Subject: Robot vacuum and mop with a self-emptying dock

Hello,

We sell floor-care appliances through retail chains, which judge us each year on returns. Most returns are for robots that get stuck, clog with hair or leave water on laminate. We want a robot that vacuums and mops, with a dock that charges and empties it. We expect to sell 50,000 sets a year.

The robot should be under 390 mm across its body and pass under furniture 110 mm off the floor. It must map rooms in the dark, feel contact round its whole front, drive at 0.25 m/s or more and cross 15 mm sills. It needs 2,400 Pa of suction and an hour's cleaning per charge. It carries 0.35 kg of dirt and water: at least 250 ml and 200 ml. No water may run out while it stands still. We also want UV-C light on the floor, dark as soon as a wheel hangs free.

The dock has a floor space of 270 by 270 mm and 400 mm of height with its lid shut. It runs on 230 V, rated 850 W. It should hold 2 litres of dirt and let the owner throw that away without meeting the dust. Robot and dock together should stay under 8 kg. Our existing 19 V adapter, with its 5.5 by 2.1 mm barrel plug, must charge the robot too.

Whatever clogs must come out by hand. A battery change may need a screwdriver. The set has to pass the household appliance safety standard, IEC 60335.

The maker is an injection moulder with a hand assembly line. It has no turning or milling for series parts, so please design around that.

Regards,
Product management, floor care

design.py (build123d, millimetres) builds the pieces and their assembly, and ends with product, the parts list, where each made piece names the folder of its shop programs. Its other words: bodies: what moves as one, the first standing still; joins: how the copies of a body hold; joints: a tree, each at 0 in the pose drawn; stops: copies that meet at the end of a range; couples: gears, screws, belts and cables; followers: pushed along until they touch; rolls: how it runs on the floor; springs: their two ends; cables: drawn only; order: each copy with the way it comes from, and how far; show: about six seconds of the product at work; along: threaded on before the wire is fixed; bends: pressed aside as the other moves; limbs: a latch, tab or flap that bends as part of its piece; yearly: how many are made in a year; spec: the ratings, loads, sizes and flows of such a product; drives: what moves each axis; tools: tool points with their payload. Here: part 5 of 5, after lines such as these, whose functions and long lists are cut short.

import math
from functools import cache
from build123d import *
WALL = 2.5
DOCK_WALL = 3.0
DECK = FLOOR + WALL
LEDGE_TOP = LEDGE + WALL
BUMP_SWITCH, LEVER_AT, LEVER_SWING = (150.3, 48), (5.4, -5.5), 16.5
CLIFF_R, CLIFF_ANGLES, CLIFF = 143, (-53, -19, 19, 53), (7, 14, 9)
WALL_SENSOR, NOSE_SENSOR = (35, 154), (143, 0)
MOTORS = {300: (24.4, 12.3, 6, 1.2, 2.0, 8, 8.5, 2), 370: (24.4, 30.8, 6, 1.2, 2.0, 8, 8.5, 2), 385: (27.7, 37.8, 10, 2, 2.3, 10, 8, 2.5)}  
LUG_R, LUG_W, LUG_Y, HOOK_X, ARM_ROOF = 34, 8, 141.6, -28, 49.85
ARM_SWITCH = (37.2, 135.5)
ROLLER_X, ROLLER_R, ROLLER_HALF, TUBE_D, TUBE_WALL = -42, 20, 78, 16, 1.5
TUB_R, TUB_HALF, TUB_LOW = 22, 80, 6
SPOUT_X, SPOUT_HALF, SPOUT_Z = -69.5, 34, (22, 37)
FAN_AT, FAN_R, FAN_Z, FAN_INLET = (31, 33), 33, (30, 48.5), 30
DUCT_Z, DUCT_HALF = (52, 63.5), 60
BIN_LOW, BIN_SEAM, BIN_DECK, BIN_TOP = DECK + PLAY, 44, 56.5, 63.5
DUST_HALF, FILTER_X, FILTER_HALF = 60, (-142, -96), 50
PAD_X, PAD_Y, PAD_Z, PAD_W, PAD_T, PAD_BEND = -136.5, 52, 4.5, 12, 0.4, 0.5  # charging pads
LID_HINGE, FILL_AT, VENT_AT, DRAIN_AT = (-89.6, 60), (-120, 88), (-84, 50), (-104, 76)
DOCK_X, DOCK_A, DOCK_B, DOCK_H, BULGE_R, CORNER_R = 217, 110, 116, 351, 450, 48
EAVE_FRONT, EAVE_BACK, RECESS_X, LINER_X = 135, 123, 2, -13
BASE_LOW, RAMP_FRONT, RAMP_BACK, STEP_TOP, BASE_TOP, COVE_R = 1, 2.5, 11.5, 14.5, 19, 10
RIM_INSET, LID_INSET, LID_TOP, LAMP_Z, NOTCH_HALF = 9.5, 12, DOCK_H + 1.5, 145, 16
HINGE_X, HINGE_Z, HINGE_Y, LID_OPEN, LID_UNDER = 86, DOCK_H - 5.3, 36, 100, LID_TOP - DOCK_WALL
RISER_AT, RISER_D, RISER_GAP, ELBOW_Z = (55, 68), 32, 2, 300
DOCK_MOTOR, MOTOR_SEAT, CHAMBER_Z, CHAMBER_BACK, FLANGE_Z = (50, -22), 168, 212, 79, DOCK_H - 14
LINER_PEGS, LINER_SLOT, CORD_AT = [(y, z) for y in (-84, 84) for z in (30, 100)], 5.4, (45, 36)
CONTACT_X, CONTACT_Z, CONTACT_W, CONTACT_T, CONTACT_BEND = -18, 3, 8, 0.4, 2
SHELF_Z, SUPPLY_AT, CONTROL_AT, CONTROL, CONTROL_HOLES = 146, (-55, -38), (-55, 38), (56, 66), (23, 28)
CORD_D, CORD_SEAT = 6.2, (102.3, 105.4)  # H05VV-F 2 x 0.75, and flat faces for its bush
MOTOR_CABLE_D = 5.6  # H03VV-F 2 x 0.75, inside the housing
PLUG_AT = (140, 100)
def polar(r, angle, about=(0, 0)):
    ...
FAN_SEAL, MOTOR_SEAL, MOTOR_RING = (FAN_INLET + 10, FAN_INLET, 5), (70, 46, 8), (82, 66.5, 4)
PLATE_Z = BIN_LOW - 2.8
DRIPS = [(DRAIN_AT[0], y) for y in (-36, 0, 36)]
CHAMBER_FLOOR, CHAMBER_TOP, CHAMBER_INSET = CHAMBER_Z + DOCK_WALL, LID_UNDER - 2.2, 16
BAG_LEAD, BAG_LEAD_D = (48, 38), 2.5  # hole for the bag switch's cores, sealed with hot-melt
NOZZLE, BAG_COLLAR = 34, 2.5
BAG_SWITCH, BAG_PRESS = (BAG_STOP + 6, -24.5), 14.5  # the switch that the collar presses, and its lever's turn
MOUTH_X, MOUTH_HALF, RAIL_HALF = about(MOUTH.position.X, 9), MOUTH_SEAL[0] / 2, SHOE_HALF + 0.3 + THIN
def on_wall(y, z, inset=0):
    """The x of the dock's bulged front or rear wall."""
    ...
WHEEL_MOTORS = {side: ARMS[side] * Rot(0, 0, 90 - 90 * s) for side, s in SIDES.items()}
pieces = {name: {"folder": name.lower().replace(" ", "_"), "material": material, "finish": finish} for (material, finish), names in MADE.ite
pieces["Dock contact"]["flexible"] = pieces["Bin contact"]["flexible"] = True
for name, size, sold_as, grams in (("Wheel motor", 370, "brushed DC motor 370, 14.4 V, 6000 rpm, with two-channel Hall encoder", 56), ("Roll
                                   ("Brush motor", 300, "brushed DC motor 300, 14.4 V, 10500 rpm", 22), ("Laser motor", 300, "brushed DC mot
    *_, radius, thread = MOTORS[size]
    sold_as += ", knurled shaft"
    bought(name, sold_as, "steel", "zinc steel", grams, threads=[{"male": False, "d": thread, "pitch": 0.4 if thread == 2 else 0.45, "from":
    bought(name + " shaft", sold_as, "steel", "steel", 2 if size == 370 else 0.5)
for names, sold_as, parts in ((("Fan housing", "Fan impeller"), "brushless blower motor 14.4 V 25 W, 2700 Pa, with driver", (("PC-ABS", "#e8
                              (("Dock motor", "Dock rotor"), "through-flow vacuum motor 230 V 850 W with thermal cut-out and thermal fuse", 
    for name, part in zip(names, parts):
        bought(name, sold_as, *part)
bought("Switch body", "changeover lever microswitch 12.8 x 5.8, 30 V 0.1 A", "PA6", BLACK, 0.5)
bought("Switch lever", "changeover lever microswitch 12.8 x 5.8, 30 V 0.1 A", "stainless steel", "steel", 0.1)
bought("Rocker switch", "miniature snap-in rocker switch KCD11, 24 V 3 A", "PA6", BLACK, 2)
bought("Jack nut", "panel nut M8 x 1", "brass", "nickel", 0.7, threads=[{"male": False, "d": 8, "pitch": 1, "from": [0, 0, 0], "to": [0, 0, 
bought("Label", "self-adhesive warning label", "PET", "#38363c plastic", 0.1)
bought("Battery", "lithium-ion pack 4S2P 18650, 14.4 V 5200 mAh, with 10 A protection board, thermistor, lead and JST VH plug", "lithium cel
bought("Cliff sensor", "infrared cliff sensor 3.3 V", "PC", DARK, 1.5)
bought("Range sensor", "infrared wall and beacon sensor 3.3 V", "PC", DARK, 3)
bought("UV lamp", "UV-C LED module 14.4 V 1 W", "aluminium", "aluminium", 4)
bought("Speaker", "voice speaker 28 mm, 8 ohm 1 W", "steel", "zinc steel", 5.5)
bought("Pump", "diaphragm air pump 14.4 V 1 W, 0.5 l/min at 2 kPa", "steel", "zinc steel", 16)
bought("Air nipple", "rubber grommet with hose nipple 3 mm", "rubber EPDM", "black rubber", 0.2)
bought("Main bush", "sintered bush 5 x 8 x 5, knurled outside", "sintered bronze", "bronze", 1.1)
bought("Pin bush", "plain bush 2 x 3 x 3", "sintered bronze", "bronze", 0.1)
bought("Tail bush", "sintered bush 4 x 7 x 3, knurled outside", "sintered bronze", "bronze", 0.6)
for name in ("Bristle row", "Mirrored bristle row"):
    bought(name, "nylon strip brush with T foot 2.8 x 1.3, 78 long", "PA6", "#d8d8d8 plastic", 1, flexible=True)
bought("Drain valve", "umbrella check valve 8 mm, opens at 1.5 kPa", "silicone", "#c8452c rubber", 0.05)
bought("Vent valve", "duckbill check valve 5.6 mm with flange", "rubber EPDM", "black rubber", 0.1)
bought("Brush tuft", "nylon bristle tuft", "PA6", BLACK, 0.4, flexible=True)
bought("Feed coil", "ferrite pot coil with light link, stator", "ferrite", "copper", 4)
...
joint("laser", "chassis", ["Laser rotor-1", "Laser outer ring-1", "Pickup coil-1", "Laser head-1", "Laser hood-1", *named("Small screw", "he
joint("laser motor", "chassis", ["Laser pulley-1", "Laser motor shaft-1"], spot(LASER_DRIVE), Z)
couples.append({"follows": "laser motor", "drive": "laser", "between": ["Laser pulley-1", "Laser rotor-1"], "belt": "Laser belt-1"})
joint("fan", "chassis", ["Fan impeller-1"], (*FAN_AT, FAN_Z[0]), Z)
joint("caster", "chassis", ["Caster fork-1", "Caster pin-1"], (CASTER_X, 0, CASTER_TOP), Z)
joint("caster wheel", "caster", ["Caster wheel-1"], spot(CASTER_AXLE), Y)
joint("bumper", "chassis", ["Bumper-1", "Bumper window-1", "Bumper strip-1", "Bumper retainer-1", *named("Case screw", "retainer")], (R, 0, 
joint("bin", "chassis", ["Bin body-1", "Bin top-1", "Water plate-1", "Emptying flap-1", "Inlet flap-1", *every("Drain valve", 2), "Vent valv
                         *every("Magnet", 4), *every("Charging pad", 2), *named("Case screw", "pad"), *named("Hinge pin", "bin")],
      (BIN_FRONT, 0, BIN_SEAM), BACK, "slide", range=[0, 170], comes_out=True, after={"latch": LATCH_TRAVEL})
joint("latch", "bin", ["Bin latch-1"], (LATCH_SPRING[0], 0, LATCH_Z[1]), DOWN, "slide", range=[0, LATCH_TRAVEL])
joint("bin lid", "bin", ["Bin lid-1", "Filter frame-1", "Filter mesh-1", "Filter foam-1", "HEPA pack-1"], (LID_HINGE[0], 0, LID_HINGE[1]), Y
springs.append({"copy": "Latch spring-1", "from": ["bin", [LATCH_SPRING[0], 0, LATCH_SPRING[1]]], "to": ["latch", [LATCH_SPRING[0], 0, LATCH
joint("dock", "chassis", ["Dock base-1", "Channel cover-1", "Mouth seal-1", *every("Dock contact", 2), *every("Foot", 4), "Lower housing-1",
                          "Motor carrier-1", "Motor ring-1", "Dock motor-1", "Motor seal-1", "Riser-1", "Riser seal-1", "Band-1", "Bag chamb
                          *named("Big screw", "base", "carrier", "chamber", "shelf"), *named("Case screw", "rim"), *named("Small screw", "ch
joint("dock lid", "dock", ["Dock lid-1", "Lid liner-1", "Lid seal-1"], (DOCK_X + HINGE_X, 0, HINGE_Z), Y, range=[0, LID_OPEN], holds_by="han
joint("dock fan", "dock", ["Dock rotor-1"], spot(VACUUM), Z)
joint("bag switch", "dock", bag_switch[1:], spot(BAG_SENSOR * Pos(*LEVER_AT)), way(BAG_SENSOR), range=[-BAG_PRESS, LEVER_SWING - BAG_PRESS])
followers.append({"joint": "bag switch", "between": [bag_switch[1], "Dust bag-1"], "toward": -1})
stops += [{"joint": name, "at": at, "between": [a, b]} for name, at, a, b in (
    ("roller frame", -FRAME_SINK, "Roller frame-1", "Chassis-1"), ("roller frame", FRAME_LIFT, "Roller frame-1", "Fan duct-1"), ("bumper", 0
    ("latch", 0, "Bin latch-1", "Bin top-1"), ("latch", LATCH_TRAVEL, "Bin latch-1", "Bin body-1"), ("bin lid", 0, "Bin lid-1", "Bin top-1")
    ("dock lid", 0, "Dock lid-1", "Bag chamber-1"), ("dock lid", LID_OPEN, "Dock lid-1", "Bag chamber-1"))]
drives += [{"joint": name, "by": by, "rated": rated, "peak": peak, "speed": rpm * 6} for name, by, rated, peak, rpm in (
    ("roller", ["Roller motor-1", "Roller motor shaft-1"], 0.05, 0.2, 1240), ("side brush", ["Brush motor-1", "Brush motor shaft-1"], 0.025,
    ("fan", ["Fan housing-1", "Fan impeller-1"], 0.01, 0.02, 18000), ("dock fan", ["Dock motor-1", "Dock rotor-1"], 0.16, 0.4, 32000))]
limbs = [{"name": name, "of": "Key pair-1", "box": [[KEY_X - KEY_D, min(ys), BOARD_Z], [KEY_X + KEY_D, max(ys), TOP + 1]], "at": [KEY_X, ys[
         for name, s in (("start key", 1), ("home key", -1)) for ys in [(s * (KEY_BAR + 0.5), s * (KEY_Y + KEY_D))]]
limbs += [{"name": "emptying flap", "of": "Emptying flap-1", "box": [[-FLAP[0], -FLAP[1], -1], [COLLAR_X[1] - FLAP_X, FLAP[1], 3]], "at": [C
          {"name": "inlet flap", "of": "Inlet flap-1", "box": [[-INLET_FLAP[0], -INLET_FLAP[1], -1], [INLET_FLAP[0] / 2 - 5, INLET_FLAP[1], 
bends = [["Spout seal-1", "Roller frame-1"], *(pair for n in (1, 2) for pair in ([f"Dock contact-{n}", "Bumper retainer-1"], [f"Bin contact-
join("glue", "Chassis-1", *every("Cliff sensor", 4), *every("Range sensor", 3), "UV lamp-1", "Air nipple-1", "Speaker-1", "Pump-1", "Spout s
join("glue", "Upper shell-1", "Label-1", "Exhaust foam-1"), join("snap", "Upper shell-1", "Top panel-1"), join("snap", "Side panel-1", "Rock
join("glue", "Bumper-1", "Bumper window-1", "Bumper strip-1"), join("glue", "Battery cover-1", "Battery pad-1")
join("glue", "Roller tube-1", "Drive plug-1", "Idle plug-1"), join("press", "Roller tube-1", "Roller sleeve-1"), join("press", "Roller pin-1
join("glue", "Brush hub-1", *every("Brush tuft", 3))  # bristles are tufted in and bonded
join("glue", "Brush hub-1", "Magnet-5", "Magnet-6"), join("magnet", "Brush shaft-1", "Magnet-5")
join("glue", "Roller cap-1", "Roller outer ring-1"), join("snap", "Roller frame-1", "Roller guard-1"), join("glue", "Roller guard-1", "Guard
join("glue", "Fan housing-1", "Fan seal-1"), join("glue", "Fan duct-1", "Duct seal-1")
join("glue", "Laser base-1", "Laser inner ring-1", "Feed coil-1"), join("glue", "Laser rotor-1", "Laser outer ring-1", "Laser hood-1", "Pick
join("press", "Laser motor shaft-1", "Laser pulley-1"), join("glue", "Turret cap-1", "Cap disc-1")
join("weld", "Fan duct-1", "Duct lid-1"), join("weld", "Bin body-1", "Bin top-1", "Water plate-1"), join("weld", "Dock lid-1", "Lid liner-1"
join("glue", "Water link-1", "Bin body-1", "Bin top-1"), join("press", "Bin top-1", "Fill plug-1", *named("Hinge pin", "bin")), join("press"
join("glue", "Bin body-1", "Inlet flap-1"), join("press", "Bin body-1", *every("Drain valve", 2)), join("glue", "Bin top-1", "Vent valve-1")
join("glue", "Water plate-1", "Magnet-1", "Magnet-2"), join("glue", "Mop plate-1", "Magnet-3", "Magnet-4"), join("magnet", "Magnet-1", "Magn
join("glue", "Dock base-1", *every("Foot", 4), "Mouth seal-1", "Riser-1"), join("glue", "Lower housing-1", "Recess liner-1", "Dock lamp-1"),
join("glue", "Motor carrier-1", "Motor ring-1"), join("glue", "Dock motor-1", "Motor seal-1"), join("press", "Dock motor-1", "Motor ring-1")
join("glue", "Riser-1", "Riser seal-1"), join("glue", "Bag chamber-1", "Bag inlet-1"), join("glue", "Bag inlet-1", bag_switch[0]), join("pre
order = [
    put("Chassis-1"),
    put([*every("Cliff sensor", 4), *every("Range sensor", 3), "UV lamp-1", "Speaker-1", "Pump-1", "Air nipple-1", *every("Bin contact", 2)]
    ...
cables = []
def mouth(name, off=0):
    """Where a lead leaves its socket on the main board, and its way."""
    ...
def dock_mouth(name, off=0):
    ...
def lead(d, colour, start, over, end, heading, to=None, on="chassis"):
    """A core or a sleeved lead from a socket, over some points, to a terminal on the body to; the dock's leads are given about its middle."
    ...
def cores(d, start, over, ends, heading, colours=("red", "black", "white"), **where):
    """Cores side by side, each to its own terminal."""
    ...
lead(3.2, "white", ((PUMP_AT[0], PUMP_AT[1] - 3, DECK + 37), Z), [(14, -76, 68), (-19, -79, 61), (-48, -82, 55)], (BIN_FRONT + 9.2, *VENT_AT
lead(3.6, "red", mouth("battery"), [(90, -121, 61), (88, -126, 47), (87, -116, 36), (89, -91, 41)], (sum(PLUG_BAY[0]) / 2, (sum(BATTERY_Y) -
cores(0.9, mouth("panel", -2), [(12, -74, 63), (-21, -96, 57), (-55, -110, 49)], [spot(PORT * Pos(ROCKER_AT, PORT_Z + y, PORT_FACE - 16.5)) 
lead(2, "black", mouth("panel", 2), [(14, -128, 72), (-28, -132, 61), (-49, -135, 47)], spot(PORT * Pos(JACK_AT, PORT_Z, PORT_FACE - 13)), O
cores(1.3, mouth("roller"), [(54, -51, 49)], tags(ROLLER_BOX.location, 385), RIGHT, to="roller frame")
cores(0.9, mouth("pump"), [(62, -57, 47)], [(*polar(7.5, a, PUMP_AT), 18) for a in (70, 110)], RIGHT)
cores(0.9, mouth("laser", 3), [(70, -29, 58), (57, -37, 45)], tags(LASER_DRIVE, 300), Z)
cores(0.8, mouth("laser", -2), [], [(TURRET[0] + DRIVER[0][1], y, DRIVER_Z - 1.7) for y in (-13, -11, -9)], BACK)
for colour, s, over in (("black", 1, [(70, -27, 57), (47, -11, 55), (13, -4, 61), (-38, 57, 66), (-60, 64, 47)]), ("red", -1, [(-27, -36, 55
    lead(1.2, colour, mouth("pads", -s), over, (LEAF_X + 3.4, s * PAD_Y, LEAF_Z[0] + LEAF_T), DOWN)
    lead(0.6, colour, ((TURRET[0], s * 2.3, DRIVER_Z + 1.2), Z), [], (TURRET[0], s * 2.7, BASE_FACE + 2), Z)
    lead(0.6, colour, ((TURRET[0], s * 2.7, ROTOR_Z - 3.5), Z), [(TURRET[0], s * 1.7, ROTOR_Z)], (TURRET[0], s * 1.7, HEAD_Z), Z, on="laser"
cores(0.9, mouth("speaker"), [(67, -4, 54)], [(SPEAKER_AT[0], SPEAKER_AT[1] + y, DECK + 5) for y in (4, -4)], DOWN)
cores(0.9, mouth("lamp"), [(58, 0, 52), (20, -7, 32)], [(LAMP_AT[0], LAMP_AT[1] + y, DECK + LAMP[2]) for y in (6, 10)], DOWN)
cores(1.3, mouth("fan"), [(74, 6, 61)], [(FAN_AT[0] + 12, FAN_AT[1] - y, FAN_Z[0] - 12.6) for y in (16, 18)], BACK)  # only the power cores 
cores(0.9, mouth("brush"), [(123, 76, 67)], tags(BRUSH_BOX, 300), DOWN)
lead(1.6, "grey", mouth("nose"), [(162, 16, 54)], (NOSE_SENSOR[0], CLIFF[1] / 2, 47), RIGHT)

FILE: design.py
for side, s, wheel, drop, wall, outer, inner, bump in (
        ("left", 1, [(147, 70, 56), (91, 68, 51)], [(90, 87, 64), (28, 126, 65)], [(162, 38, 65), (146, 61, 64), (72, 140, 64), (46, 153, 55)],
         [(155, 50, 72), (112, 92, 62), (91, 113, 46)], [(157, 34, 41)], [(156, 24, 49), (151, 36, 36)]),
        ("right", -1, [(149, -66, 65), (125, -72, 65), (79, -83, 67), (63, -76, 50)], [(75, -111, 63), (36, -117, 71)], [(148, -64, 70), (76, -132, 65), (63, -146, 60), (47, -152, 54)],
         [(152, -54, 47), (124, -89, 40)], [(157, -34, 41)], [(156, -24, 49), (151, -36, 36)])):
    lead(2.4, "black", mouth(f"{side} wheel"), wheel, spot(WHEEL_MOTORS[side] * Pos(0, 9, -MOTORS[370][1] - 6.5)), (0, s, 0), f"{side} arm")
    cores(0.8, mouth(f"{side} drop"), drop, [(ARM_SWITCH[0] - 5, s * (ARM_SWITCH[1] + y), ARM_ROOF + WALL + 2.9) for y in (-5, 0, 5)], X)
    lead(1.6, "grey", mouth(f"{side} sensors", 4.5 * s), wall, (WALL_SENSOR[0], s * WALL_SENSOR[1], LEDGE_TOP + 24), DOWN)
    for off, over, angle in ((1.5, outer, CLIFF_ANGLES[3]), (-1.5, inner, CLIFF_ANGLES[2])):
        lead(1.6, "grey", mouth(f"{side} sensors", off * s), over, (*polar(CLIFF_R, s * angle), DECK + CLIFF[2]), DOWN)
    cores(0.8, mouth(f"{side} sensors", -4.5 * s), bump, [(BUMP_SWITCH[0] - 4, s * (BUMP_SWITCH[1] - y), LEDGE_TOP + 3.4) for y in (0, 5)], DOWN)
TERMINALS = SUPPLY_AT[0] + 24
lead(CORD_D, "black", ((*PLUG_AT, 7), RIGHT), [(140, 84, 11), (137, 65, 23), (127, 51, 32), (114, 46, 35.5), (104, *CORD_AT), (94, 45, 37), (80, 42, 43), (63, 35, 59), (24, 17, 101), (2, -11, 131), (-9, -34, 147)], (TERMINALS, SUPPLY_AT[1] - 5, SHELF_Z + 7), BACK, on="dock")
lead(MOTOR_CABLE_D, "white", ((TERMINALS, SUPPLY_AT[1] - 14, SHELF_Z + 7), X), [(10, -57, 143), (51, -69, 119), (74, -65, 106), (98, -45, 91), (90, -30, 69), (62, -32, 67)], (DOCK_MOTOR[0], DOCK_MOTOR[1] - 26, MOTOR_SEAT + MOTOR_RING[2] - 72.5), Z, on="dock")
cores(1.2, dock_mouth("supply"), [(-70, -13, 155), (-69, -17, 166), (-58, -16, 170)], [(SUPPLY_AT[0] + 8 + x, SUPPLY_AT[1] + 29, SHELF_Z + 9) for x in (-2.5, 0, 2.5)], DOWN, on="dock")
cores(0.8, dock_mouth("lamp"), [(-96, 4, 146)], [(4.1 - on_wall(0, LAMP_Z, DOCK_WALL), y, LAMP_Z) for y in (0.5, -0.5)], BACK, on="dock")
cores(0.8, dock_mouth("bag"), [(-94, 50, 162), (-80, 49, 180), (-20, 44, 176), (36, 39, 184), (*BAG_LEAD, CHAMBER_Z - 8), (*BAG_LEAD, CHAMBER_FLOOR + 8), (55, 41, ELBOW_Z - 24), (54, 41, ELBOW_Z - 2)],
      [(RISER_AT[0] + BAG_SWITCH[0] + 5, RISER_AT[1] + BAG_SWITCH[1] - y, ELBOW_Z + 2.9) for y in (0, 5)], BACK, on="dock")
lead(1.6, "grey", dock_mouth("beacon"), [(8, 56, 118), (6, 59, 55), (-1, 50, 50)], (LINER_X + WALL + 4, 24, 50), RIGHT, on="dock")
for colour, s, over in (("red", 1, [(-5, 48, 144), (5, 61, 117), (12, 57, 37), (13, 61, 4), (-1, 64, 8)]),
                        ("black", -1, [(-6, 40, 142), (9, 53, 113), (14, 59, 42), (9, 57, 11), (-12, 43, 5), (-44, 38, 3), (-55, 17, 3), (-55, -18, 3), (-42, -39, 3), (-17, -45, 6)])):
    lead(1.2, colour, dock_mouth("contacts", 1.2 * s), over, (CONTACT_X + 5, s * PAD_Y, CONTACT_Z + CONTACT_T + 0.6), RIGHT, on="dock")

product = {
    "name": "Robot vacuum and mop with self-emptying dock",
    "yearly": 50000,
    "pieces": pieces, "bodies": bodies, "joins": joins, "joints": joints, "stops": stops, "couples": couples, "springs": springs, "followers": followers, "bends": bends, "limbs": limbs, "drives": drives, "cables": cables, "order": order,
    "rolls": {"along": [1, 0, 0], "wheels": [["left wheel", "Tyre-1"], ["right wheel", "Tyre-2"], ["caster wheel", "Caster wheel-1"]]},
    "tools": [{"on": "Bin body-1", "at": [sum(FILTER_X) / 2, 0, BIN_SEAM - 14], "payload_kg": 0.35}],
    "show": [{"move": {"roll": -120, "dock": 120, "laser": 720, "roller": 720, "fan": 720}, "seconds": 1.5, "steady": True},
             {"move": {"roll": -300, "dock": 300, "laser": 1440, "roller": 1440, "fan": 1440, "side brush": 720}, "seconds": 2, "steady": True},
             {"move": {"dock lid": LID_OPEN, "laser": 1800, "dock fan": 720}, "seconds": 1},
             {"move": {"dock lid": 0, "roll": 0, "dock": 0, "laser": 2520}, "seconds": 2}],
    "spec": {"grams": 6900, "volts": 230, "watts": 850,
             "flows": [{"of": "air", "in": [ROLLER_X - TUB_R - 4, 0, sum(SPOUT_Z) / 2], "out": [*FAN_AT, DUCT_Z[0] + 4], "open": {"inlet flap": 70}},
                       {"of": "air", "in": [DOCK_X + sum(MOUTH_X) / 2, 0, RAMP_BACK], "out": [DOCK_X + RISER_AT[0] - NOZZLE + 4, RISER_AT[1], ELBOW_Z], "bore": 12},
                       # The water's way to a drain valve, and from under it to the cloth: the valve shuts it until the pump presses.
                       {"of": "water", "in": [*FILL_AT, BIN_SEAM], "out": [DRAIN_AT[0], DRAIN_AT[1] + 2.6, BIN_LOW + 1.5]},
                       {"of": "water", "in": [DRAIN_AT[0], DRAIN_AT[1] - 6, BIN_LOW - 0.6], "out": [*DRIPS[1], PLATE_Z + 0.5]}]},
}
